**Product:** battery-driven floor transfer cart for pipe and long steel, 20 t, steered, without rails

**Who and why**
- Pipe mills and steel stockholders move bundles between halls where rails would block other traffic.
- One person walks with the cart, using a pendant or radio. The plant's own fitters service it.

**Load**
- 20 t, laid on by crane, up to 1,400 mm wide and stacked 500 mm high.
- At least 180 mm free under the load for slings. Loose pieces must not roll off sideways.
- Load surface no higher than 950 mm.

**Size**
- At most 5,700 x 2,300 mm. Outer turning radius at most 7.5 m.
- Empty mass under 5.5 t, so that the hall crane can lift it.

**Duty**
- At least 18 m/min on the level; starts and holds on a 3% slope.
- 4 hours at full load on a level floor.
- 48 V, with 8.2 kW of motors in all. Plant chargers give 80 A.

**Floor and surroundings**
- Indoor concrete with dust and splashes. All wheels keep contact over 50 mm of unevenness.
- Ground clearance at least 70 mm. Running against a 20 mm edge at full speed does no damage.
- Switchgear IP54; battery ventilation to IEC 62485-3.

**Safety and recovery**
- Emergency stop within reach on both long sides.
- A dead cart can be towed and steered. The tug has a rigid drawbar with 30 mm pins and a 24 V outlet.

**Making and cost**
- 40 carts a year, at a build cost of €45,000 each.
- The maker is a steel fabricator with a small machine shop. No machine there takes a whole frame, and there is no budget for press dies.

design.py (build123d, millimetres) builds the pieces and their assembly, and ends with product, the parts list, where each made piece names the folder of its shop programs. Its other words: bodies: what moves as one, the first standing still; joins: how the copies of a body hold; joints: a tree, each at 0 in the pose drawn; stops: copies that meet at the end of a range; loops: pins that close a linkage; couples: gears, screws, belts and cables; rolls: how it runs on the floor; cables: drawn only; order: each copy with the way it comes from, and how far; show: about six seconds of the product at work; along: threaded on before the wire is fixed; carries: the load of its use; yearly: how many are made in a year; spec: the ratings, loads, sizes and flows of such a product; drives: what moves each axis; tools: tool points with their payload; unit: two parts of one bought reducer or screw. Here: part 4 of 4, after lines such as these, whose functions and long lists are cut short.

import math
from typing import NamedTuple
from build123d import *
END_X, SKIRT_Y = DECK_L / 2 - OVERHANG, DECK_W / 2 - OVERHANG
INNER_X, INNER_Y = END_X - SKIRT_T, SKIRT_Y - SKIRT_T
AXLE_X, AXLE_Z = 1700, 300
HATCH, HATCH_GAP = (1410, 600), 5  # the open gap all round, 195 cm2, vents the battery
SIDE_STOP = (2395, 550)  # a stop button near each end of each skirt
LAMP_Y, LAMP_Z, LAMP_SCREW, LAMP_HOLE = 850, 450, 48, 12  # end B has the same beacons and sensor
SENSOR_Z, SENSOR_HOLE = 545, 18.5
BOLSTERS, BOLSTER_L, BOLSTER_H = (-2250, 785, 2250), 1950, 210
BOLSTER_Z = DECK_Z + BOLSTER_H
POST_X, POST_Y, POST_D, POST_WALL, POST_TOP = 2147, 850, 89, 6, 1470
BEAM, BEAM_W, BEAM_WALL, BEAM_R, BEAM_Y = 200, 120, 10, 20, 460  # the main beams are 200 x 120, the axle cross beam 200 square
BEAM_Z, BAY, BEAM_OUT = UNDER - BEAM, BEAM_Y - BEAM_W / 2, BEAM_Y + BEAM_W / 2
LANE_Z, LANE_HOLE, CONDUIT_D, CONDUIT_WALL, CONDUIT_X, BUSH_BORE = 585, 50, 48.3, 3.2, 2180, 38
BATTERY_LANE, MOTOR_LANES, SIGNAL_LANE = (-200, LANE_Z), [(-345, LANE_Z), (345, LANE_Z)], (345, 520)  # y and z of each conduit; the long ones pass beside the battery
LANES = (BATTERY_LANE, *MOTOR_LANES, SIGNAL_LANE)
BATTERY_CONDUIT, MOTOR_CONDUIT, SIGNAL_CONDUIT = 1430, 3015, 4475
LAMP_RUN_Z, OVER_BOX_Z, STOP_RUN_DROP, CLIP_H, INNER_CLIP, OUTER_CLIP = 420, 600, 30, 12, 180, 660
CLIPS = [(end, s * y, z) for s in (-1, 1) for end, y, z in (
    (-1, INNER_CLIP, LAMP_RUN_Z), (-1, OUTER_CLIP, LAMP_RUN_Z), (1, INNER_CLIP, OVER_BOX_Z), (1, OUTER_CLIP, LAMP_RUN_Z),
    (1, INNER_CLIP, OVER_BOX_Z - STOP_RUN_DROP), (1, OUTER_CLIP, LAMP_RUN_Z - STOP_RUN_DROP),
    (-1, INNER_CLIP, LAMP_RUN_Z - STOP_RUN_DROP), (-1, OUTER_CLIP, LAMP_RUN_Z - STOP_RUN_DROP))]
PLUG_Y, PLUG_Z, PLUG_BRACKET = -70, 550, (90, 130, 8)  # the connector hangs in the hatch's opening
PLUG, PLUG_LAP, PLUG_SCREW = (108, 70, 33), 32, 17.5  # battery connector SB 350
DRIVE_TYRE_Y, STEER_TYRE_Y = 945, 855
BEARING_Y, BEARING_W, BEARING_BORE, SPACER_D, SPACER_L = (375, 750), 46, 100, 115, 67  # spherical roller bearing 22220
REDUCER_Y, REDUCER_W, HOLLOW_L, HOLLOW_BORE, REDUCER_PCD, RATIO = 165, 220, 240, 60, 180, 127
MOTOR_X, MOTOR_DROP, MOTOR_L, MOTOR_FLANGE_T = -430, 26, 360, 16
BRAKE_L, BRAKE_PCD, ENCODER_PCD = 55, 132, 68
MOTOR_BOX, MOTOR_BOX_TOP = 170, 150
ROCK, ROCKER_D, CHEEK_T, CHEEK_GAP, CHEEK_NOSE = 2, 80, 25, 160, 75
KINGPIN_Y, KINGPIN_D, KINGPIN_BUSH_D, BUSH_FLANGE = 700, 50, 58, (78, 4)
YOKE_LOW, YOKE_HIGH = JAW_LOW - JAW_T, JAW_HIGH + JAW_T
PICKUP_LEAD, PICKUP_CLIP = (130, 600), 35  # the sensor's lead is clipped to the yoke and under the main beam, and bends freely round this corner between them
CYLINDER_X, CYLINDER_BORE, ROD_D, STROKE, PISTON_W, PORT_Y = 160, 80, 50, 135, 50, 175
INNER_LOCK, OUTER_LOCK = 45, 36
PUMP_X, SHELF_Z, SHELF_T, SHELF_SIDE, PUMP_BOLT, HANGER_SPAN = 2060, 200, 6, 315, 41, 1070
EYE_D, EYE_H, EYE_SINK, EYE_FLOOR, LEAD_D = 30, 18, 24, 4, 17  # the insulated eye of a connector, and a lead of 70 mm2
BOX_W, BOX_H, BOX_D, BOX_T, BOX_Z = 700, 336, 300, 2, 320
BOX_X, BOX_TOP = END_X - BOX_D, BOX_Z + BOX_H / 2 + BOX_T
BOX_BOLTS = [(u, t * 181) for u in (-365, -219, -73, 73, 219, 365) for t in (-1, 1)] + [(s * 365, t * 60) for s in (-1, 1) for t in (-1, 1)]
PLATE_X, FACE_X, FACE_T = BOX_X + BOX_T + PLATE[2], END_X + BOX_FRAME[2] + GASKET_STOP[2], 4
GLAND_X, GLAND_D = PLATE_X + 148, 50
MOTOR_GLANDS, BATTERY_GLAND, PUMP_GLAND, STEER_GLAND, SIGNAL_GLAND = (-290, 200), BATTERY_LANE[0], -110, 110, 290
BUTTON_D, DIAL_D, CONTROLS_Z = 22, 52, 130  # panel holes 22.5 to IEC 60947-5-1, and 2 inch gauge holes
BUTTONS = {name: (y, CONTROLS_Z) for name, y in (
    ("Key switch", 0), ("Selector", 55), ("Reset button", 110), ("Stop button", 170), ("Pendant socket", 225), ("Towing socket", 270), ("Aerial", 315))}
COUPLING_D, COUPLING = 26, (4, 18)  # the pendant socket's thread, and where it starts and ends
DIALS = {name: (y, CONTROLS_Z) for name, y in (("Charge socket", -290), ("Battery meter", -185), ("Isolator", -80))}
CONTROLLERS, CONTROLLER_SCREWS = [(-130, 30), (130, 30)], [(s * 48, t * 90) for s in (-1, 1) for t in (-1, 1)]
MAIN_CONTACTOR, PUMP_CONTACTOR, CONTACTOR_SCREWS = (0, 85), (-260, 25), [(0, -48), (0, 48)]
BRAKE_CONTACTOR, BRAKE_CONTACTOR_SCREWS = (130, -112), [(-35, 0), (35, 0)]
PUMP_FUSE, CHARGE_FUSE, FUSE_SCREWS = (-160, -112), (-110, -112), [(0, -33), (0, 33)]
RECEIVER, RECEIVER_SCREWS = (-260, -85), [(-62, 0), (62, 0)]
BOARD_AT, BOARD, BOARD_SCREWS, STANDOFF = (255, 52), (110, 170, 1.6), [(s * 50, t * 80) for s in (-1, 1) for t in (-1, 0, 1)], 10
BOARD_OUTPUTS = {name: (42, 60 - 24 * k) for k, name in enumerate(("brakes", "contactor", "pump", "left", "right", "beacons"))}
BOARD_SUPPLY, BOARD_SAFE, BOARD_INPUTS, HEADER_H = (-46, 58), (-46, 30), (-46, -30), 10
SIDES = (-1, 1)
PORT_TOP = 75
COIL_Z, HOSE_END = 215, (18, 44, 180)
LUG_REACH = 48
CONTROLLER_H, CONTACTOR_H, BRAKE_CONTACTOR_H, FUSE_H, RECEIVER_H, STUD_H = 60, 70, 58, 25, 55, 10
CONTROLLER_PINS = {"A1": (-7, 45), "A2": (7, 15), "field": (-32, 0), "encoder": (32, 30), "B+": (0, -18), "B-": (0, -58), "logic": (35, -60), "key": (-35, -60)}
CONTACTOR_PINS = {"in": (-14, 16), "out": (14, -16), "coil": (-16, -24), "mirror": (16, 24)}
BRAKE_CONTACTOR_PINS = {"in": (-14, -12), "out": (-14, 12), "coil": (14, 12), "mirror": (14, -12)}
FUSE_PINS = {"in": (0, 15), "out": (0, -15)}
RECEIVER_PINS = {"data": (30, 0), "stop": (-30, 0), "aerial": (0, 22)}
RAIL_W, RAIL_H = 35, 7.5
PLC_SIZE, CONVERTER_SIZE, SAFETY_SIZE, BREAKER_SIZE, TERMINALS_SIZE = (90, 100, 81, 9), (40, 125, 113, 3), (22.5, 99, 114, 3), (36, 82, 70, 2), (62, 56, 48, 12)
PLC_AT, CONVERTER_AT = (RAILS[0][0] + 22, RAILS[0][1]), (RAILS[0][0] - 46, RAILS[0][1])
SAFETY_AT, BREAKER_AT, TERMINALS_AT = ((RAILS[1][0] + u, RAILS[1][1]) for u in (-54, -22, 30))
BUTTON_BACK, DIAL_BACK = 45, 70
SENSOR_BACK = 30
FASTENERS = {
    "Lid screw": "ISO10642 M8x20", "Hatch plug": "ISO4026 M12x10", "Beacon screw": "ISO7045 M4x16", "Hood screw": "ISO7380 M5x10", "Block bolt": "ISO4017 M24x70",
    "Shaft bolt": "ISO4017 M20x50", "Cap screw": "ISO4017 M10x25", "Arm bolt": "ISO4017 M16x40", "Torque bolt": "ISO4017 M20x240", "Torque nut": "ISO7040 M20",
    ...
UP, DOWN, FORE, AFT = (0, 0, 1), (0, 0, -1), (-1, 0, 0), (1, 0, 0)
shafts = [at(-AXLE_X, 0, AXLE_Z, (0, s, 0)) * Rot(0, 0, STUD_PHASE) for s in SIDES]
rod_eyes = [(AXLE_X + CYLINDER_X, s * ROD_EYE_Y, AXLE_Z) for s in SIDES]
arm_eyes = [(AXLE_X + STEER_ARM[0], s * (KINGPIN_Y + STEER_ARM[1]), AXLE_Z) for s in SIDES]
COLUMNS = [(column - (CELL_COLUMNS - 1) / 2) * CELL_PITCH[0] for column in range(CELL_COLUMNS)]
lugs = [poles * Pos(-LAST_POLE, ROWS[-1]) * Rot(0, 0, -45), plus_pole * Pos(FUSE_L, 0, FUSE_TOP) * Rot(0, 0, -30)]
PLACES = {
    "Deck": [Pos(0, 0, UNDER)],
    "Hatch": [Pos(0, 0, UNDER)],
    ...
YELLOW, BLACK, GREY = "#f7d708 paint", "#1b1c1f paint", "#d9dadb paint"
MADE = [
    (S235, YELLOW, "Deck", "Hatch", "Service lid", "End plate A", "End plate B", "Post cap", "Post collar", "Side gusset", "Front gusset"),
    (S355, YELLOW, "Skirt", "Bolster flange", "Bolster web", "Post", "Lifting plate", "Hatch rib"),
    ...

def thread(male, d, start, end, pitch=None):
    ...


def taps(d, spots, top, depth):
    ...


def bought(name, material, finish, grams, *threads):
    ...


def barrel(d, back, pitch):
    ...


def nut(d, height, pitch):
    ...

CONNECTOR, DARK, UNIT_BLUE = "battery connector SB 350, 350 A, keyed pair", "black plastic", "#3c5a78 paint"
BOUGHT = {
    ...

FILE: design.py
    "Safety relay": bought("two-channel safety relay 24 V with monitored reset, force-guided outputs of 5 A DC-13, clips on a DIN rail", "PA6", "#e8c21a plastic", 190),
    "Breaker": bought("two-pole DC circuit breaker 10 A, clips on a DIN rail", "PA6", "white plastic", 230),
    "Terminal strip": bought("two-tier terminal blocks, 12 ways, clip on a DIN rail", "PA6", "#9aa0a6 plastic", 140),
    "DIN rail": bought("DIN rail 35 x 7.5, EN 60715", "steel", "zinc steel", 45),
    "Standoff": bought("hexagon spacer M3x10, male and female", "brass", "brass", 2, barrel(3, 6, 0.5), *taps(3, [(0, 0)], STANDOFF, 7)),
    **{name: bought(f"{kind}, IP65", "PA6", finish, 60, barrel(BUTTON_D, BUTTON_BACK, 1), *threads) for name, kind, finish, *threads in (
        ("Stop button", "emergency stop button 22 mm, latching, 2 NC, 24 V 10 A", "#d8202a plastic"), ("Key switch", "key switch 22 mm, 48 V 10 A", "chrome"),
        ("Selector", "key selector switch 22 mm, pendant or radio, key trapped at pendant, 3 contacts", DARK), ("Reset button", "lit reset button 22 mm, 24 V", "#2c9c4a plastic"),
        ("Pendant socket", "keyed circular socket 22 mm, 12 poles", "nickel", thread(True, COUPLING_D, *((0, 0, z) for z in COUPLING), 1.5)),
        ("Towing socket", "keyed switching socket 22 mm, 24 V 10 A, with a changeover, an NC and an NO contact, and cap", DARK),
        ("Aerial", "panel-mount stub aerial 433 MHz, 22 mm, with coaxial lead", DARK))},
    "Bridging plug": bought("bridging plug for the 12-pole socket, links both stop channels, IP65", "brass", "nickel", 50, thread(False, COUPLING_D, *((0, 0, z) for z in COUPLING), 1.5)),
    **{name: bought(f"{kind}, IP65", "PA6", finish, 250, barrel(DIAL_D, DIAL_BACK, 1.5)) for name, kind, finish in (
        ("Isolator", "battery isolator switch 48 V 300 A", "#d8202a plastic"), ("Battery meter", "battery meter 48 V, 52 mm", DARK),
        ("Charge socket", "keyed touch-proof charging socket 48 V 80 A, with cap and 2 NC pilot contacts", DARK))},
    "Button nut": bought("panel nut M22x1", "brass", "nickel", 8, nut(BUTTON_D, 6, 1)),
    "Dial nut": bought("panel nut M52x1.5", "PA6", DARK, 12, nut(DIAL_D, 8, 1.5)),
}
PAINTED_OVER = {"Lid screw": YELLOW, "Hatch plug": YELLOW, "Hood screw": "#3f5fa8 paint", "Wheel stud": BLACK, "Wheel nut": BLACK, "Cap screw": "#3a3b40 paint"}


def each(*names):
    return [f"{name}-{k + 1}" for name in names for k in range(len(PLACES[name]))]


def pick(name, *numbers):
    return [f"{name}-{k}" for k in numbers]


def side(k, *names):
    """The copies on the near (0) or the far (1) side, or at end A (0) or B (1)."""
    return [copy for name in names for n, copy in enumerate(each(name)) if n * 2 // len(PLACES[name]) == k]


def joined(how, first, second):
    """Shares the copies of the longer list out evenly among those of the shorter."""
    first, second = (each(v) if isinstance(v, str) else v for v in (first, second))
    count = max(len(first), len(second))
    return [[first[k * len(first) // count], second[k * len(second) // count], how] for k in range(count)]


def welded(first, *others):
    return [join for other in others for join in joined("weld", first, other)]


def put(copies, way=None, travel=0):
    step = {"put": each(copies) if isinstance(copies, str) else copies}
    return {**step, "from": list(way), "travel": travel} if way else step


def steered_in(copies, *moves):
    return {**put(copies), "path": [list(move) for move in moves]}


def bolted(name, way, travel, which=slice(None)):
    """Wedge-locking washers, then their bolts."""
    return [put(each(f"{name} washer")[which], way, travel), put(each(f"{name} bolt")[which], way, travel + 40)]


def group(name, steps, way, travel):
    return [{"group": name, "steps": steps}, put([f"@{name}"], way, travel)]


SIDE_NAMES = ("near", "far")
OUT = [(0, s, 0) for s in SIDES]
lower_flanges, upper_flanges = each("Bolster flange")[::2], each("Bolster flange")[1::2]
pipes = each("Battery conduit", "Motor conduit", "Signal conduit")
yoke_clip, beam_clip = each("Cable clip")[len(CLIPS):]
face_stops, door_stops = each("Gasket stop")[:len(BOX_BOLTS)], each("Gasket stop")[len(BOX_BOLTS):]

# Gas metal arc fillet welds; those of the control box run unbroken all round, and seal it
JOINS = [
    *welded("Deck", "Lid ledge", "Cradle plate", "Cradle end", "Main beam", "Axle cross beam", "Axle stub", "Cross member", "Outrigger", "Lifting plate", "Rocker cheek", "Torque lug", "Plug bracket", "Skirt",
            "End plate A", "End plate B", lower_flanges, "Post"),
    *welded("Side gusset", "Deck"), *welded("Front gusset", "Deck"), *welded("Rocker gusset", "Deck", "Rocker cheek"),
    *[join for tie in each("Cheek tie") for join in welded([tie], "Deck", "Rocker cheek")],
    *welded("Main beam", "Axle cross beam", "Axle stub", "Outrigger", "Lifting plate", "Stop pad", "Hanger pad", "Tow lug", "End plate A", "End plate B", pick("Bearing pad", 1, 3)),
    *[join for beam in each("Main beam") for join in welded([beam], "Cross member", "Rocker cheek", "Cradle plate", "Cradle end")],
    *welded("Axle stub", "Stub cap", pick("Bearing pad", 2, 4)), *welded("Axle cross beam", "Torque lug", pick("Bearing pad", 1, 3)),
    *welded("Tie plate", "Main beam", "Axle stub", "Bearing pad"),
    *welded("Skirt", "Outrigger", "Lifting plate", "End plate A", "End plate B"),
    *welded(["Cross member-6"], pipes), *welded(["Cross member-4"], "Battery conduit"), *welded(["Cross member-3"], "Motor conduit"), *welded(["Cross member-1"], "Signal conduit"),
    *welded("Bolster web", "Bolster flange"), *welded("Post", "Post cap", "Post collar", "Side gusset", "Front gusset"), *welded("Post collar", "Side gusset", "Front gusset", upper_flanges[::2]),
    *joined("press", "Conduit bush", pipes + pipes),
    *[[clip, f"End plate {'AB'[s > 0]}-1", "glue"] for clip, (s, _, _) in zip(each("Cable clip"), CLIPS)], [yoke_clip, "Yoke-2", "glue"], [beam_clip, "Main beam-2", "glue"],
    *joined("overmould", "Tyre", "Rim"), *welded(pick("Rim", 1, 2), "Wheel disc", "Disc rib"), *welded("Wheel disc", "Disc rib"),
    *welded(pick("Rim", 3, 4), "Wheel web", "Wheel rib"), *welded("Wheel web", "Steer hub", "Wheel rib"),
    *joined("press", "Roller bearing", "Drive shaft"), *joined("press", "Drive hub", "Drive shaft"), *joined("press", "Torque bush", "Torque arm"), *joined("press", "Hub cap", "Drive hub"),
    *joined("press", "Cap ring", "Bearing cap"),  # stretched into its groove
    *joined("press", "Encoder disc", "Motor rotor"),  # the encoder's own clamp ring grips the shaft
    *[join for web in each("Axle web") for join in welded([web], "Axle flange", "Yoke", "Rocker boss")], *welded(["Axle web-2"], "Cylinder seat", "Shear block"),
    *joined("press", "Rocker bush", "Rocker boss"), *joined("press", "Kingpin bush", "Yoke"), *joined("press", "Link bush", "Steering link"),
    *[join for name in ("Kingpin", "Seal ring", "Steering dowel") for join in joined("press", name, "Knuckle")],
    *[join for name in ("Inner cup", "Outer cup", "Hub seal") for join in joined("press", name, "Steer hub")],
    *welded("Battery end", "Battery tray"), *joined("rests", each("Cell", "Packing sheet"), "Battery tray"), *joined("rests", "Battery tray", "Cradle plate"),
    *welded("Hatch", "Hatch rib"), *joined("rests", "Hatch", each("Cradle plate", "Cradle end")),
    *welded("Box body", "Box floor", "Box roof"), *welded("Box frame", "Box body", "Box floor", "Box roof"),
    *joined("glue", "Face gasket", "Box face"), *joined("glue", "Door gasket", "Box door"), *joined("press", face_stops, "Face gasket"), *joined("press", door_stops, "Door gasket"),
    *joined("glue", "Beacon lens", "Beacon base"),  # the beacon is bought as one sealed unit
    *joined("snap", each("PLC", "Converter"), ["DIN rail-1"]), *joined("snap", each("Safety relay", "Breaker", "Terminal strip"), ["DIN rail-2"]),
]


def wheels(k):
    out, back, name = OUT[k], OUT[1 - k], SIDE_NAMES[k]
    return [
        *group(f"{name} drive wheel", [put(side(k, "Wheel disc")), put(pick("Rim", 1 + k), out, 180), put(side(k, "Disc rib"), back, 150),
                                       {"put": pick("Tyre", 1 + k), "in_place": "poured"}], out, 220),
        put(side(k, "Wheel nut"), out, 70),
        *group(f"{name} steered wheel", [
            put(side(k, "Steer hub")), put(side(k, "Wheel web"), back, 100), put(pick("Rim", 3 + k), out, 250), put(side(k, "Wheel rib"), out, 150),
            {"put": pick("Tyre", 3 + k), "in_place": "poured"}, put(side(k, "Inner cone", "Inner cup"), back, 60), put(side(k, "Hub seal"), back, 30)], out, 300),
        put(side(k, "Outer cone", "Outer cup"), out, 160), *[put(side(k, piece), out, 130) for piece in ("Hub washer", "Tab washer", "Hub nut")],
        *group(f"{name} bearing cap", [put(side(k, "Bearing cap")), put(side(k, "Cap ring"), back, 20)], out, 120), put(side(k, "Cap screw"), out, 130)]


def drive_unit(k):
    out, back, name = OUT[k], OUT[1 - k], SIDE_NAMES[k]
    inner, outer, four = 2 * k + 1, 2 * k + 2, slice(4 * k, 4 * k + 4)
    motor = [put(side(k, "Motor stator", "Motor rotor")), put(side(k, "Motor key"), UP, 130), put(side(k, "Brake magnet", "Brake disc"), AFT, 100), put(side(k, "Brake screw"), AFT, 100),
             put(side(k, "Encoder body", "Encoder disc"), AFT, 40), put(side(k, "Encoder screw"), AFT, 50)]
    return group(f"{name} drive unit", [
        put(side(k, "Drive shaft")), put(pick("Shoulder ring", inner), back, 440), put(pick("Shoulder ring", outer), out, 350),
        put(pick("Plummer block", inner) + pick("Roller bearing", inner), back, 420), put(pick("Plummer block", outer) + pick("Roller bearing", outer), out, 350),
        put(side(k, "Reducer spacer"), back, 320), put(side(k, "Wheel spacer"), out, 250), put(side(k, "Reducer key", "Wheel key"), shafts[k].x_axis.direction, 220),
        put(side(k, "Reducer case", "Reducer output", "Reducer input"), back, 260),
        *group(f"{name} drive hub", [put(side(k, "Drive hub")), put(side(k, "Wheel stud"), back, 200)], out, 180),
        *[put(pick(piece, end), way, 80) for end, way in ((inner, back), (outer, out)) for piece in ("End washer", "Shaft washer", "Shaft bolt")], put(side(k, "Hub cap"), out, 40),
        *group(f"{name} torque arm", [put(side(k, "Torque arm")), put(side(k, "Torque bush"), out, 60)], back, 80), *bolted("Arm", back, 50, four),
        *group(f"{name} motor", motor, AFT, 80), *bolted("Motor", AFT, 460, four)], DOWN, 400)


def knuckle(k):
    out, name = OUT[k], SIDE_NAMES[k]
    lower, upper = side(k, "Kingpin bush")
    return [
        steered_in([lower], (0, 0, 70), (0, 110 * out[1], 0)), steered_in([upper], (0, 0, -70), (0, 110 * out[1], 0)), put(pick("Grease nipple", 2 * k + 2, 2 * k + 3), (-out[1], 0, 0), 50),
        *group(f"{name} knuckle", [put(side(k, "Knuckle")), put(side(k, "Seal ring"), out, 190), put(side(k, "Steering dowel"), AFT, 30), put(side(k, "Steering arm"), AFT, 30),
                                   put(side(k, "Steering screw"), AFT, 220), put(side(k, "Thrust washer", "Thrust rollers"), UP, 30)], out, 130),
        put(side(k, "Kingpin"), DOWN, 300), put(side(k, "Kingpin screw"), FORE, 60), put(side(k, "Jam nut"), FORE, 40),
        *group(f"{name} link", [put(side(k, "Steering link")), put(side(k, "Link bush"), UP, 40)], AFT, 120)]


ORDER = [
    put("Deck"), put("Lid ledge", DOWN, 30), put("Main beam", DOWN, 220), put("Axle cross beam", DOWN, 220), put("Axle stub", DOWN, 220),
    *[put(side(k, "Stub cap"), OUT[k], 300) for k in (0, 1)],
    put("Rocker cheek", DOWN, 430), put(each("Cheek tie", "Rocker gusset"), DOWN, 430), put(each("Cross member", "Outrigger"), DOWN, 430),
    put(each("Lifting plate", "Torque lug", "Plug bracket", "Cradle plate", "Cradle end"), DOWN, 560),
    put(each("Bearing pad", "Stop pad", "Hanger pad", "Tow lug"), DOWN, 240), put("Tie plate", DOWN, 240), put(pipes, AFT, 4800),
    put("End plate A", FORE, 40), put("End plate B", AFT, 40), *[put(side(k, "Skirt"), OUT[k], 40) for k in (0, 1)],
    *[step for k in range(3) for step in group(f"bolster {k + 1}", [put([lower_flanges[k]]), put(pick("Bolster web", k + 1), UP, 30), put([upper_flanges[k]], UP, 30)], UP, 230)],
    put("Post", UP, 230), put(each("Side gusset", "Front gusset"), UP, 830), put("Post collar", UP, 630), put("Post cap", UP, 30),
    put(side(0, "Conduit bush"), AFT, 30),
    *[steered_in([bush], (-30, 0, 0), (0, -math.copysign(60, y), 0), (0, 0, -600)) for bush, (y, _) in zip(side(1, "Conduit bush"), LANES)],
    *[put([clip for clip, (s, _, _) in zip(each("Cable clip"), CLIPS) if s == t], (-t, 0, 0), 30) for t in SIDES], put([beam_clip], DOWN, 30),
    *[step for k, way, back in ((0, FORE, AFT), (1, AFT, FORE)) for step in (
        put(side(k, "Obstacle sensor"), way, 80), steered_in(side(k, "Sensor nut"), (40 * back[0], 0, 0), (0, 0, -450)), put(side(k, "Sensor hood"), way, 60), put(side(k, "Hood screw"), way, 90),
        put(side(k, "Beacon base", "Beacon lens"), way, 90), put(side(k, "Beacon screw"), way, 90))],
    *[step for k, s in enumerate(SIDES) for step in (
        put(pick("Stop button", 2 * k + 2, 2 * k + 3), OUT[k], 100),
        steered_in(pick("Button nut", len(BUTTONS) + 2 * k + 1, len(BUTTONS) + 2 * k + 2), (0, -50 * s, 0), (0, 0, -480)))],
    steered_in(each("Battery socket", "Battery plug"), (-5, 0, 0), (0, 0, 980)), steered_in("Plug screw", (-45, 0, 0), (0, 0, 980)),
    *drive_unit(0), *drive_unit(1), *bolted("Block", DOWN, 300), put("Torque bolt", OUT[0], 260), put("Torque nut", OUT[1], 50),
    *group("steering axle", [
        put(["Axle web-1"]), put("Rocker boss", AFT, 40), put("Axle flange", AFT, 140), put("Yoke", AFT, 140), put(["Axle web-2"], AFT, 40), put("Cylinder seat", AFT, 30), put("Shear block", AFT, 60),
        put(["Rocker bush-1"], FORE, 70), put(["Rocker bush-2"], AFT, 120), put(each("Cylinder barrel", "Cylinder rod"), AFT, 60), *bolted("Cylinder", AFT, 110), *knuckle(0), *knuckle(1),
        put("Link pin", UP, 220), put("Pin nipple", UP, 140), put("Pin washer", DOWN, 140), put("Pin nut", DOWN, 140),
        put(each("Angle sensor body", "Angle sensor shaft"), UP, 40), put("Angle sensor screw", UP, 50), put([yoke_clip], UP, 30)], DOWN, 400),
    put("Rocker pin", FORE, 240), steered_in("Keeper plate", (0, 0, 15), (-60, 0, 0), (0, 0, -400)), *bolted("Keeper", FORE, 30), put(["Grease nipple-1"], FORE, 30),
    *wheels(0), *wheels(1),
    *group("power unit", [put("Pump shelf"), put("Power unit", UP, 240), put("Pump bolt", DOWN, 40)], DOWN, 460), *bolted("Hanger", DOWN, 400),
    *group("control box", [
        put("Box body"), put("Box floor", DOWN, 30), put("Box roof", UP, 30), put("Box frame", AFT, 30), put("Drain plug", DOWN, 40), put("Drain nut", UP, 30),
        *group("switchgear", [
            put("Mounting plate"), put(each("Motor controller", "Contactor", "Brake contactor", "Pump fuse", "Charge fuse", "Radio receiver", "DIN rail", "Standoff"), AFT, 90),
            put(each("Unit screw", "Rail screw"), AFT, 100), put(each("PLC", "Converter", "Safety relay", "Breaker", "Terminal strip", "Relay board"), AFT, 130), put("Board screw", AFT, 130)], AFT, 320),
        put("Plate seal", FORE, 20), put("Plate bolt", FORE, 40), put("Plate nut", AFT, 310), put("Gland", UP, 30), put("Gland nut", DOWN, 30)], DOWN, 530), put("Case bolt", AFT, 60),
    *group("control panel", [
        put("Box face"), put("Face gasket", FORE, 20), put(face_stops, FORE, 20), put([f"{name}-1" for name in BUTTONS | DIALS], AFT, 90),
        put(each("Button nut")[:len(BUTTONS)] + each("Dial nut"), FORE, 90), put("Bridging plug", AFT, 60)], AFT, 100), put("Panel bolt", AFT, 60),
    *group("door", [put("Box door"), put("Door gasket", FORE, 20), put(door_stops, FORE, 20)], AFT, 60), put("Door screw", AFT, 60),
    *group("battery", [
        put("Battery tray"), *[put(side(k, "Battery end"), way, 30) for k, way in enumerate((FORE, AFT))], put("Cell", UP, 460), put("Packing sheet", UP, 460),
        put(each("Cell link", "Row link", "Pole fuse"), UP, 70), put("Cable lug", UP, 70), put("Pole bolt", UP, 90)], UP, 1350),
    *group("hatch", [put("Hatch"), put("Hatch rib", DOWN, 30)], UP, 900), put("Service lid", UP, 850), put(each("Lid screw", "Hatch plug"), UP, 850),
]

BODIES, JOINTS = {"frame": ["Deck-1"]}, []
BODIES["axle"] = each("Axle web", "Axle flange", "Rocker boss", "Rocker bush", "Yoke", "Cylinder seat", "Shear block", "Kingpin bush", "Thrust washer", "Cylinder barrel", "Cylinder washer",
                      "Cylinder bolt", "Angle sensor body", "Angle sensor screw") + each("Grease nipple")[1:] + [yoke_clip]
BODIES["rod"] = ["Cylinder rod-1", *(copy for name in ("Link pin", "Pin nipple", "Pin washer", "Pin nut") for copy in each(name)[::2])]
JOINTS.append({"name": "rock", "type": "hinge", "on": "frame", "moves": "axle", "at": [AXLE_X, 0, AXLE_Z], "axis": [1, 0, 0], "range": [-ROCK, ROCK], "holds_by": "load"})
JOINTS.append({"name": "steer", "type": "slide", "on": "axle", "moves": "rod", "at": [AXLE_X + CYLINDER_X, 0, AXLE_Z], "axis": [0, 1, 0], "range": [-STROKE, STROKE]})
for k, (name, s) in enumerate(zip(SIDE_NAMES, SIDES)):
    BODIES[f"{name} knuckle"] = (side(k, "Knuckle", "Seal ring", "Steering arm", "Steering dowel", "Steering screw", "Kingpin", "Kingpin screw", "Jam nut", "Thrust rollers",
                                      "Inner cone", "Outer cone", "Hub washer", "Tab washer", "Hub nut")
                                 + [f"{piece}-{2 * k + 2}" for piece in ("Link pin", "Pin nipple", "Pin washer", "Pin nut")] + ["Angle sensor shaft-1"] * k)
    BODIES[f"{name} link"] = side(k, "Steering link", "Link bush")
    BODIES[f"{name} steered wheel"] = [f"Tyre-{3 + k}", f"Rim-{3 + k}", *side(k, "Wheel web", "Wheel rib", "Steer hub", "Hub seal", "Inner cup", "Outer cup", "Bearing cap", "Cap ring", "Cap screw")]
    BODIES[f"{name} drive wheel"] = [f"Tyre-{1 + k}", f"Rim-{1 + k}", *side(
        k, "Wheel disc", "Disc rib", "Drive hub", "Hub cap", "Wheel stud", "Wheel nut", "Drive shaft", "Wheel key", "Reducer key", "Reducer spacer", "Shoulder ring", "Wheel spacer", "End washer",
        "Shaft washer", "Shaft bolt", "Roller bearing", "Reducer output")]
    BODIES[f"{name} rotor"] = side(k, "Motor rotor", "Motor key", "Reducer input", "Brake disc", "Encoder disc")
    JOINTS += [
        {"name": f"{name} kingpin", "type": "hinge", "on": "axle", "moves": f"{name} knuckle", "at": [AXLE_X, s * KINGPIN_Y, AXLE_Z], "axis": [0, 0, s],
         "range": [-OUTER_LOCK, INNER_LOCK]},
        {"name": f"{name} link", "type": "hinge", "on": "rod", "moves": f"{name} link", "at": list(rod_eyes[k]), "axis": [0, 0, 1]},
        {"name": f"{name} steered wheel", "type": "hinge", "on": f"{name} knuckle", "moves": f"{name} steered wheel", "at": [AXLE_X, s * STEER_TYRE_Y, AXLE_Z], "axis": [0, 1, 0]},
        {"name": f"{name} drive wheel", "type": "hinge", "on": "frame", "moves": f"{name} drive wheel", "at": [-AXLE_X, s * BEARING_Y[1], AXLE_Z], "axis": [0, 1, 0]},
        {"name": f"{name} rotor", "type": "hinge", "on": "frame", "moves": f"{name} rotor", "at": [-AXLE_X - MOTOR_X, s * REDUCER_Y, AXLE_Z - MOTOR_DROP], "axis": [1, 0, 0]},
    ]


def cable(d, finish, *corners, moving=0):
    """A cable through its corners, each rounded to a little over three diameters. The first `moving` points ride on the axle."""
    points = [Vector(c) for c in corners]
    ways = [(b - a).normalized() for a, b in zip(points, points[1:])]
    through = [(points[0], ways[0])]
    for corner, before, after in zip(points[1:], ways, ways[1:]):
        reach = max(3.3 * d * math.tan(math.radians(before.get_angle(after)) / 2), d)
        through += [(corner - before * reach, before), (corner + after * reach, after)]
    through.append((points[-1], ways[-1]))
    return {"d": d, "finish": finish, "through": [["axle" if k < moving else "frame", list(point), list(way)] for k, (point, way) in enumerate(through)]}


def pin(unit, spot=(0, 0), height=0):
    """A terminal in the control box, from the place of its unit on the mounting plate."""
    return (PLATE_X + height, unit[0] + spot[0], BOX_Z + unit[1] + spot[1])


def lifted(point, height):
    return (PLATE_X + height, point[1], point[2])


def jumper(d, finish, start, end, height):
    return cable(d, finish, start, lifted(start, height), lifted(end, height), end)


def outgoing(start, gland, dy, dz, rise=125, top=LANE_Z):
    """From a terminal up through a gland, to the corner above it."""
    x, y = GLAND_X + dz, gland + dy
    return [start, lifted(start, 112), (x, y, BOX_Z + rise), (x, y, top + dz)]


def lane_point(x, lane, dy, dz):
    return (x, lane[0] + dy, lane[1] + dz)


def into_lane(start, gland, lane, dy, dz):
    return outgoing(start, gland, dy, dz, top=max(lane[1], SENSOR_Z)) + [lane_point(CONDUIT_X + 40, lane, dy, dz)]


def behind_box(start, gland, dy, rise=125):
    """Over the box's roof, to the gap between it and the last cross member."""
    return [*outgoing(start, gland, dy, 0, rise, SENSOR_Z), (BOX_X - 23, gland + dy, SENSOR_Z)]


def fuse(unit, name):
    return pin(unit, FUSE_PINS[name], FUSE_H + STUD_H)


def controller(k, name):
    return pin(CONTROLLERS[k], CONTROLLER_PINS[name], CONTROLLER_H + STUD_H)


def contactor(unit, name):
    return pin(unit, CONTACTOR_PINS[name], CONTACTOR_H + STUD_H)


def brake_contactor(name, shift=0):
    u, v = BRAKE_CONTACTOR_PINS[name]
    return pin(BRAKE_CONTACTOR, (u + shift, v), BRAKE_CONTACTOR_H + STUD_H)


def rail_pin(unit, size, way, row):
    return pin(unit, ((way + 0.5) * size[0] / size[3] - size[0] / 2, row * 0.375 * size[1]), RAIL_H + size[2] - 8)


def board_pin(spot, shift=0):
    return pin(BOARD_AT, (spot[0], spot[1] + shift), STANDOFF + BOARD[2] + HEADER_H)


def panel_pin(name, shift=0):
    return pin((BUTTONS | DIALS)[name], (shift, 0), FACE_X + FACE_T - PLATE_X - (BUTTON_BACK if name in BUTTONS else DIAL_BACK))


def plc(way, row):
    return rail_pin(PLC_AT, PLC_SIZE, way, row)


def strip(way, row):
    return rail_pin(TERMINALS_AT, TERMINALS_SIZE, way, row)


def safety(way, row):
    return rail_pin(SAFETY_AT, SAFETY_SIZE, way, row)


def breaker(way, row):
    return rail_pin(BREAKER_AT, BREAKER_SIZE, way, row)


RED, DARK_LEAD, GREY_LEAD = "#b3201c rubber", "black rubber", "#77797d rubber"
PUMP_Z, CLIP_X = SHELF_Z + SHELF_T, INNER_X - CLIP_H


def battery_cables():
    minus, plus = ([(lug * Pos(reach, 0, EYE_H / 2)).position for reach in (LUG_REACH, LUG_REACH + 27)] for lug in lugs)
    x, tail, head, apart = HATCH[0] / 2 - PLUG[2] / 2, PLUG_Y + 1.5 * PLUG[0] - PLUG_LAP, PLUG_Y - PLUG[0] / 2, LEAD_D / 2 + 0.5
    low, high, turn = PLUG_Z - PLUG_SCREW, PLUG_Z + PLUG_SCREW, tail + 60

    def to_socket(dy, z):
        return [lane_point(GLAND_X, BATTERY_LANE, dy, 0), lane_point(x, BATTERY_LANE, dy, 0), (x, head, z)]

    isolator, controllers = panel_pin("Isolator", -13), controller(0, "B-")
    loop = [lifted(isolator, 166), (PLATE_X + 166, isolator[1], BOX_Z - 10), (GLAND_X, BATTERY_GLAND - apart, BOX_Z - 10)]  # slack to draw the face forward
    switched, main = panel_pin("Isolator", 13), contactor(MAIN_CONTACTOR, "in")
    return [
        cable(LEAD_D, DARK_LEAD, *minus, (COLUMNS[-2], minus[1].Y, minus[1].Z), (COLUMNS[-1] - 60, turn + 27, high), (x, turn + 27, high), (x, tail, high)),
        cable(LEAD_D, RED, plus[0], (plus[0].X, turn, high), (x, turn, low), (x, tail, low)),
        cable(LEAD_D, RED, isolator, *loop, *to_socket(-apart, low)),
        cable(LEAD_D, DARK_LEAD, controllers, lifted(controllers, 130), (GLAND_X, BATTERY_GLAND + apart, BOX_Z + 80), *to_socket(apart, high)),
        cable(LEAD_D, RED, switched, lifted(switched, 190), lifted(main, 114), main),
        jumper(LEAD_D, RED, contactor(MAIN_CONTACTOR, "out"), controller(1, "B+"), 150),
        jumper(LEAD_D, RED, controller(1, "B+"), controller(0, "B+"), 128),
        jumper(LEAD_D, DARK_LEAD, controller(1, "B-"), controllers, 134),
        jumper(12, RED, panel_pin("Charge socket", -14), fuse(CHARGE_FUSE, "out"), 182),
        jumper(12, RED, fuse(CHARGE_FUSE, "in"), main, 148),
        jumper(12, DARK_LEAD, panel_pin("Charge socket", 14), controllers, 182),
    ]

def motor_cables(k):
    s = SIDES[k]
    lane, gland, y, face_x, axis_z = MOTOR_LANES[k], MOTOR_GLANDS[k], s * REDUCER_Y, -AXLE_X - MOTOR_X, AXLE_Z - MOTOR_DROP

    def to_motor(d, finish, start, dy, dz, along_motor, radius):
        x, turn = face_x + along_motor, CONDUIT_X - MOTOR_CONDUIT - 6 * d
        return cable(d, finish, *into_lane(start, gland, lane, dy, dz), lane_point(turn, lane, dy, dz), (x, y, LANE_Z + dz), (x, y, axis_z + radius))

    return [to_motor(12, RED, controller(k, "A1"), 7, 4, MOTOR_BOX - 35 * s, MOTOR_BOX_TOP), to_motor(12, DARK_LEAD, controller(k, "A2"), -7, 4, MOTOR_BOX, MOTOR_BOX_TOP),
            to_motor(7, DARK_LEAD, controller(k, "field"), -8 * s, -8, MOTOR_BOX + 35 * s, MOTOR_BOX_TOP),
            to_motor(6, GREY_LEAD, brake_contactor("out", 3 * s), 0, -13, MOTOR_L + 38, 86),
            to_motor(6, GREY_LEAD, controller(k, "encoder"), 9 * s, -6, MOTOR_L + BRAKE_L + 22, 37)]


def steering_cables():
    leads, gap = [], BOX_X - 23
    for s, finish, start in ((1, RED, contactor(PUMP_CONTACTOR, "out")), (-1, DARK_LEAD, controller(0, "B-"))):
        x, z = PUMP_X + 20 * s, PUMP_Z + 235 - 10 * s
        leads.append(cable(9, finish, *behind_box(start, PUMP_GLAND, 6 * s, 110), (gap, PUMP_GLAND + 6 * s, z), (x, -170, z), (x, -170, PUMP_Z + 170)))
    for s, name in zip(SIDES, ("left", "right")):
        leads.append(cable(6, GREY_LEAD, *behind_box(board_pin(BOARD_OUTPUTS[name]), STEER_GLAND, 8 * s - 4), (gap, 70 * s, PUMP_Z + COIL_Z), (PUMP_X + 21, 70 * s, PUMP_Z + COIL_Z)))
        port, end = (AXLE_X + CYLINDER_X, s * PORT_Y), (PUMP_X - HOSE_END[1], s * HOSE_END[0])
        leads.append(cable(16, DARK_LEAD, (*port, AXLE_Z + PORT_TOP), (*port, AXLE_Z + 190), (*end, AXLE_Z + 190), (*end, PUMP_Z + HOSE_END[2]), moving=2))  # hose, DN 6, 250 bar
    x, y, top, under = AXLE_X + PICKUP_LEAD[0], PICKUP_LEAD[1], AXLE_Z + YOKE_HIGH, BEAM_Z - CLIP_H
    on_yoke = [(AXLE_X, KINGPIN_Y - 34, top + 20), (AXLE_X, KINGPIN_Y - 55, top + 20), (AXLE_X, y, top + CLIP_H), (x, y, top + CLIP_H)]
    leads.append(cable(6, GREY_LEAD, *on_yoke, (x, BEAM_OUT - BEAM_R, under), (x, BAY - 30, under), (x + 70, SHELF_SIDE, BEAM_Z + 20),
                       (gap, SHELF_SIDE, BEAM_Z + 20), (gap, STEER_GLAND + 12, BEAM_Z + 20), *reversed(behind_box(strip(11, 1), STEER_GLAND, 12)), moving=7))
    return leads + [jumper(9, RED, contactor(MAIN_CONTACTOR, "out"), fuse(PUMP_FUSE, "in"), 196), jumper(9, RED, fuse(PUMP_FUSE, "out"), contactor(PUMP_CONTACTOR, "in"), 122)]


def end_cables():
    def to_lamp(end, s):
        return [(end * CLIP_X, s * (LAMP_Y - 130), LAMP_RUN_Z), (end * (CLIP_X - 30), s * LAMP_Y, LAMP_Z), (end * END_X, s * LAMP_Y, LAMP_Z)]

    def to_sensor(end):
        return [(end * (END_X - SENSOR_BACK - 40), 0, SENSOR_Z), (end * (END_X - SENSOR_BACK), 0, SENSOR_Z)]

    leads, gap, lane_y = [], BAY - 28, SIGNAL_LANE[0]
    for k, s in enumerate(SIDES):
        start = board_pin(BOARD_OUTPUTS["beacons"], 2.5 * s)
        leads.append(cable(6, GREY_LEAD, *into_lane(start, SIGNAL_GLAND, SIGNAL_LANE, 8 * s, 0), lane_point(-CLIP_X, SIGNAL_LANE, 8 * s, 0), (-CLIP_X, lane_y + 8 * s, LAMP_RUN_Z), *to_lamp(-1, s)))
        way = outgoing(start, SIGNAL_GLAND, 8 * s, 8, top=OVER_BOX_Z - 8)
        leads.append(cable(6, GREY_LEAD, *way, (CLIP_X, *way[-1][1:]), (CLIP_X, s * gap, OVER_BOX_Z), (CLIP_X, s * gap, LAMP_RUN_Z), *to_lamp(1, s)))
        # The lead of each stop button in a skirt has four cores: both channels, out and back
        over, under, x, z = OVER_BOX_Z - STOP_RUN_DROP, LAMP_RUN_Z - STOP_RUN_DROP, *SIDE_STOP
        way, end = outgoing(strip(4 + k, 1), STEER_GLAND, 5 * s, 10, top=over - 10), SKIRT_Y - BUTTON_BACK
        leads.append(cable(6, RED, *way, (CLIP_X, *way[-1][1:]), (CLIP_X, s * (gap - 12), over), (CLIP_X, s * (gap - 12), under), (CLIP_X, s * (end - 50), under), (x, s * (end - 50), z), (x, s * end, z)))
        leads.append(cable(5, RED, *into_lane(strip(6 + k, 1), SIGNAL_GLAND, SIGNAL_LANE, 2.5 * s, -9), lane_point(-CLIP_X, SIGNAL_LANE, 2.5 * s, -9),
                           (-CLIP_X, lane_y + 2.5 * s, under), (-CLIP_X, s * (end - 50), under), (-x, s * (end - 50), z), (-x, s * end, z)))
    leads.append(cable(5, GREY_LEAD, *into_lane(strip(9, 1), SIGNAL_GLAND, SIGNAL_LANE, 0, 8), lane_point(-END_X + SENSOR_BACK + 100, SIGNAL_LANE, 0, 8), *to_sensor(-1)))
    return leads + [cable(5, GREY_LEAD, *outgoing(strip(10, 1), SIGNAL_GLAND, 0, 15, top=SENSOR_Z - 15), *to_sensor(1))]


def control_cables():
    def converter(way, row):
        return rail_pin(CONVERTER_AT, CONVERTER_SIZE, way, row)

    def receiver(name):
        return pin(RECEIVER, RECEIVER_PINS[name], RECEIVER_H + STUD_H)

    key = panel_pin("Key switch", 4)
    supply = [
        (RED, contactor(MAIN_CONTACTOR, "in"), breaker(0, 1), 186), (DARK_LEAD, controller(1, "B-"), breaker(1, 1), 128), (RED, breaker(0, -1), panel_pin("Key switch", -4), 206),
        (RED, key, converter(0, -1), 200), (DARK_LEAD, breaker(1, -1), converter(2, -1), 140), (RED, key, controller(0, "key"), 212), (RED, key, controller(1, "key"), 194),
        (RED, key, panel_pin("Battery meter", -10), 200), (DARK_LEAD, breaker(1, -1), panel_pin("Battery meter", 10), 192),
        (GREY_LEAD, converter(1, 1), panel_pin("Towing socket", -7), 188), (GREY_LEAD, panel_pin("Towing socket", -7), board_pin(BOARD_SUPPLY), 150),
        (GREY_LEAD, board_pin(BOARD_SAFE, 8), strip(0, 1), 90), (GREY_LEAD, strip(0, -1), plc(8, -1), 132), (GREY_LEAD, strip(2, 1), safety(0, 1), 130)]
    signals = [
        (GREY_LEAD, strip(10, -1), plc(6, -1), 138), (GREY_LEAD, plc(8, 1), board_pin(BOARD_INPUTS), 104), (GREY_LEAD, plc(0, 1), controller(0, "logic"), 142),
        (GREY_LEAD, plc(6, 1), controller(1, "logic"), 156), (GREY_LEAD, receiver("data"), plc(0, -1), 146), (DARK_LEAD, receiver("aerial"), panel_pin("Aerial"), 218),
        (GREY_LEAD, panel_pin("Pendant socket", 5), plc(2, -1), 160), (GREY_LEAD, panel_pin("Selector", 7), plc(2, 1), 212), (GREY_LEAD, safety(2, -1), plc(4, -1), 144),
        (GREY_LEAD, brake_contactor("mirror", -3), plc(7, -1), 112)]
    # Both channels of the stop chain run in each red cable, through every stop in series. The selector's own cable only bridges the receiver's relays.
    chain = [(RED, start, end, height) for start, end, height in (
        (safety(1, 1), panel_pin("Stop button", -4), 200), (panel_pin("Stop button", 4), strip(4, -1), 206), (strip(7, -1), panel_pin("Charge socket"), 206),
        (panel_pin("Charge socket"), panel_pin("Pendant socket", -5), 196), (panel_pin("Pendant socket"), receiver("stop"), 230),
        (receiver("stop"), plc(1, -1), 166), (plc(1, -1), safety(0, -1), 172), (panel_pin("Selector"), receiver("stop"), 224))]
    reset = [(GREY_LEAD, safety(1, -1), panel_pin("Reset button", 4), 230), (GREY_LEAD, panel_pin("Reset button", -4), contactor(MAIN_CONTACTOR, "mirror"), 180),
             (GREY_LEAD, contactor(MAIN_CONTACTOR, "mirror"), brake_contactor("mirror"), 172), (GREY_LEAD, brake_contactor("mirror", 3), safety(1, -1), 136)]
    outputs = [
        (RED, board_pin(BOARD_SAFE, -5), safety(2, 1), 136), (RED, safety(2, 1), brake_contactor("in", 3), 154), (DARK_LEAD, strip(1, 1), brake_contactor("in", -3), 160),
        (GREY_LEAD, board_pin(BOARD_OUTPUTS["brakes"]), brake_contactor("coil", -3), 140), (GREY_LEAD, board_pin(BOARD_OUTPUTS["pump"]), contactor(PUMP_CONTACTOR, "coil"), 178),
        (GREY_LEAD, board_pin(BOARD_OUTPUTS["contactor"]), panel_pin("Towing socket", 7), 120), (GREY_LEAD, panel_pin("Towing socket", 7), contactor(MAIN_CONTACTOR, "coil"), 218)]
    towing = [(RED, safety(2, 1), panel_pin("Towing socket"), 212), (RED, panel_pin("Towing socket"), brake_contactor("coil", 3), 224)]
    return [jumper(4, *lead) for lead in supply + signals + chain + reset + outputs + towing]


PAYLOAD_KG = 20000
product = {
    "name": "Trackless battery transfer cart, 20 t",
    "yearly": 40,
    "pieces": {
        **{name: {"folder": name.lower().replace(" ", "_"), "material": material, "finish": finish} for material, finish, *names in MADE for name in names},
        **{name: {"bought": size, **({"finish": PAINTED_OVER[name]} if name in PAINTED_OVER else {})} for name, size in FASTENERS.items()},
        **BOUGHT,
    },
    "bodies": BODIES,
    "joins": JOINS,
    "joints": JOINTS,
    "loops": [{"between": [f"{name} link", f"{name} knuckle"], "at": list(eye), "axis": [0, 0, 1]} for name, eye in zip(SIDE_NAMES, arm_eyes)],
    "stops": [*({"joint": "rock", "at": s * ROCK, "between": ["Axle web-1", pad]} for s, pad in zip(SIDES, each("Stop pad"))),
              *({"joint": "steer", "at": s * STROKE, "between": ["Cylinder rod-1", "Cylinder barrel-1"]} for s in SIDES)],
    "couples": [{"follows": f"{name} rotor", "drive": f"{name} drive wheel", "ratio": RATIO, "between": side(k, "Reducer input", "Reducer output"), "unit": True} for k, name in enumerate(SIDE_NAMES)],
    "rolls": {"along": [1, 0, 0], "wheels": [[f"{name} {kind} wheel", f"Tyre-{first + k}"] for kind, first in (("drive", 1), ("steered", 3)) for k, name in enumerate(SIDE_NAMES)]},
    # 23 N m through 127 : 1 at 90% is 2,630 N m, in a reducer rated for 2,700; the controller's limit of 135 A gives 1.5 times that, and the brake 2,540.
    # The cylinder's 3,060 mm2 give 36 kN at 120 bar, and 22 mm/s on 4 l/min.
    "drives": [*({"joint": f"{name} drive wheel", "by": side(k, "Motor stator", "Motor rotor"), "rated": 2600, "peak": 3900, "speed": 68, "brake": True} for k, name in enumerate(SIDE_NAMES)),
               {"joint": "steer", "by": ["Cylinder barrel-1", "Cylinder rod-1"], "rated": 36000, "peak": 42000, "speed": 22, "brake": True}],
    # The cart stands on three points, so 20 t is laid centrally and chocked: 100 off the centre line, or 400 off the middle, brings a wheel to 72 kN.
    "tools": [{"on": upper_flanges[1], "at": [BOLSTERS[1], 0, BOLSTER_Z], "payload_kg": PAYLOAD_KG}],  # all three bolsters share the load
    "carries": [{"on": upper_flanges, "newtons": round(9.81 * PAYLOAD_KG)}],
    # Rails
    #   48 V, 440 Ah, 215 A rated and 305 A for seconds: cells > fuse 250 A on the plus pole > plug > isolator > main contactor > both controllers, all in 70 mm2.
    #   48 V keyed, 10 A: isolator > breaker 10 A > key switch > converter, meter and the controllers' key inputs, which precharge them before the PLC closes the contactor.
    #   24 V, 10 A and 15 A for 3 s: converter > towing socket's changeover > fuse 10 A on the relay board > four branch fuses there, each of which a short loads to over 200%:
    #     3 A > terminal strip > PLC, receiver, sensors and safety relay (0.8 A); 2 A > beacons (0.5 A);
    #     5 A > safety relay > safe brake rail (3.3 A); 4 A > safety relay > safe coil rail (2.4 A). Each safe rail runs through two force-guided contacts.
    # Stop chain, in two channels
    #   Safety relay > stop buttons on the panel and in both skirts > charging socket's pilot > pendant's stop button > receiver's stop relays > PLC's alarm relay > safety relay.
    #   The pendant's stop acts in both modes; the bridging plug stands in for a pendant that is unplugged.
    #   The selector bridges the receiver's relays only at "pendant", where it traps the one key that switches the radio handset on.
    #   The reset button acts as it is let go, and only through the mirror contacts of the open main and brake contactors. The PLC reads the relay's state and drops its outputs with it.
    # Loads
    #   Each motor, 90 A rated and 135 A at most: its controller, by two 25 mm2 armature leads and a field cable. Its encoder: that controller's input.
    #   Brakes, 1.7 A each: safe brake rail > both poles of the brake contactor, which breaks 38 V with the suppressors.
    #     The PLC reads that contactor's second mirror contact at every stop; if it has stuck, the alarm relay opens the stop chain, and the brakes set.
    #   Coils of the brake (0.2 A), main and pump contactors (0.5 A each) and of the valve (1.2 A, one at a time): relays on the safe coil rail, switched by the PLC.
    #   Towing: the tug's plug feeds the 24 V rail in place of the converter, opens the main contactor's coil, and ties the brake contactor's coil to the safe coil rail.
    #     So the brakes lift only after a reset, and any stop button, or the plug pulling out, sets them. The hand pump steers, and the bypass cock frees the wheels.
    #   Pump motor, 35 A: main contactor > fuse 50 A > pump contactor, by two 10 mm2 leads. Four beacons, 0.5 A: a relay on the 24 V rail.
    #   Obstacle sensors and angle sensor: PLC inputs, through the terminal strip. Travel and steering commands of pendant and receiver: PLC inputs. Aerial: coaxial lead to the receiver.
    #   Charger, 80 A: socket > fuse 100 A > switched side of the isolator, in 25 mm2. Gel cells gas little: they ask 5.8 m3/h of air, or 163 cm2 of outlet (IEC 62485-3).
    "cables": [*battery_cables(), *motor_cables(0), *motor_cables(1), *steering_cables(), *end_cables(), *control_cables()],
    "order": ORDER,
    "show": [{"light": True, "seconds": 0.4}, {"move": {"roll": -1500}, "seconds": 1.6}, {"move": {"steer": STROKE}, "seconds": 0.9}, {"move": {"steer": -STROKE}, "seconds": 1.3},
             {"move": {"steer": 0}, "seconds": 0.7}, {"move": {"roll": 0}, "seconds": 1.6}],
    # The watts are the three motors' ratings together; the hours are for full load on a level floor, which takes about half of that.
    "spec": {"grams": 4500000, "size": [None, None, POST_TOP], "volts": 48, "watts": 8200, "run_hours": 4},
}
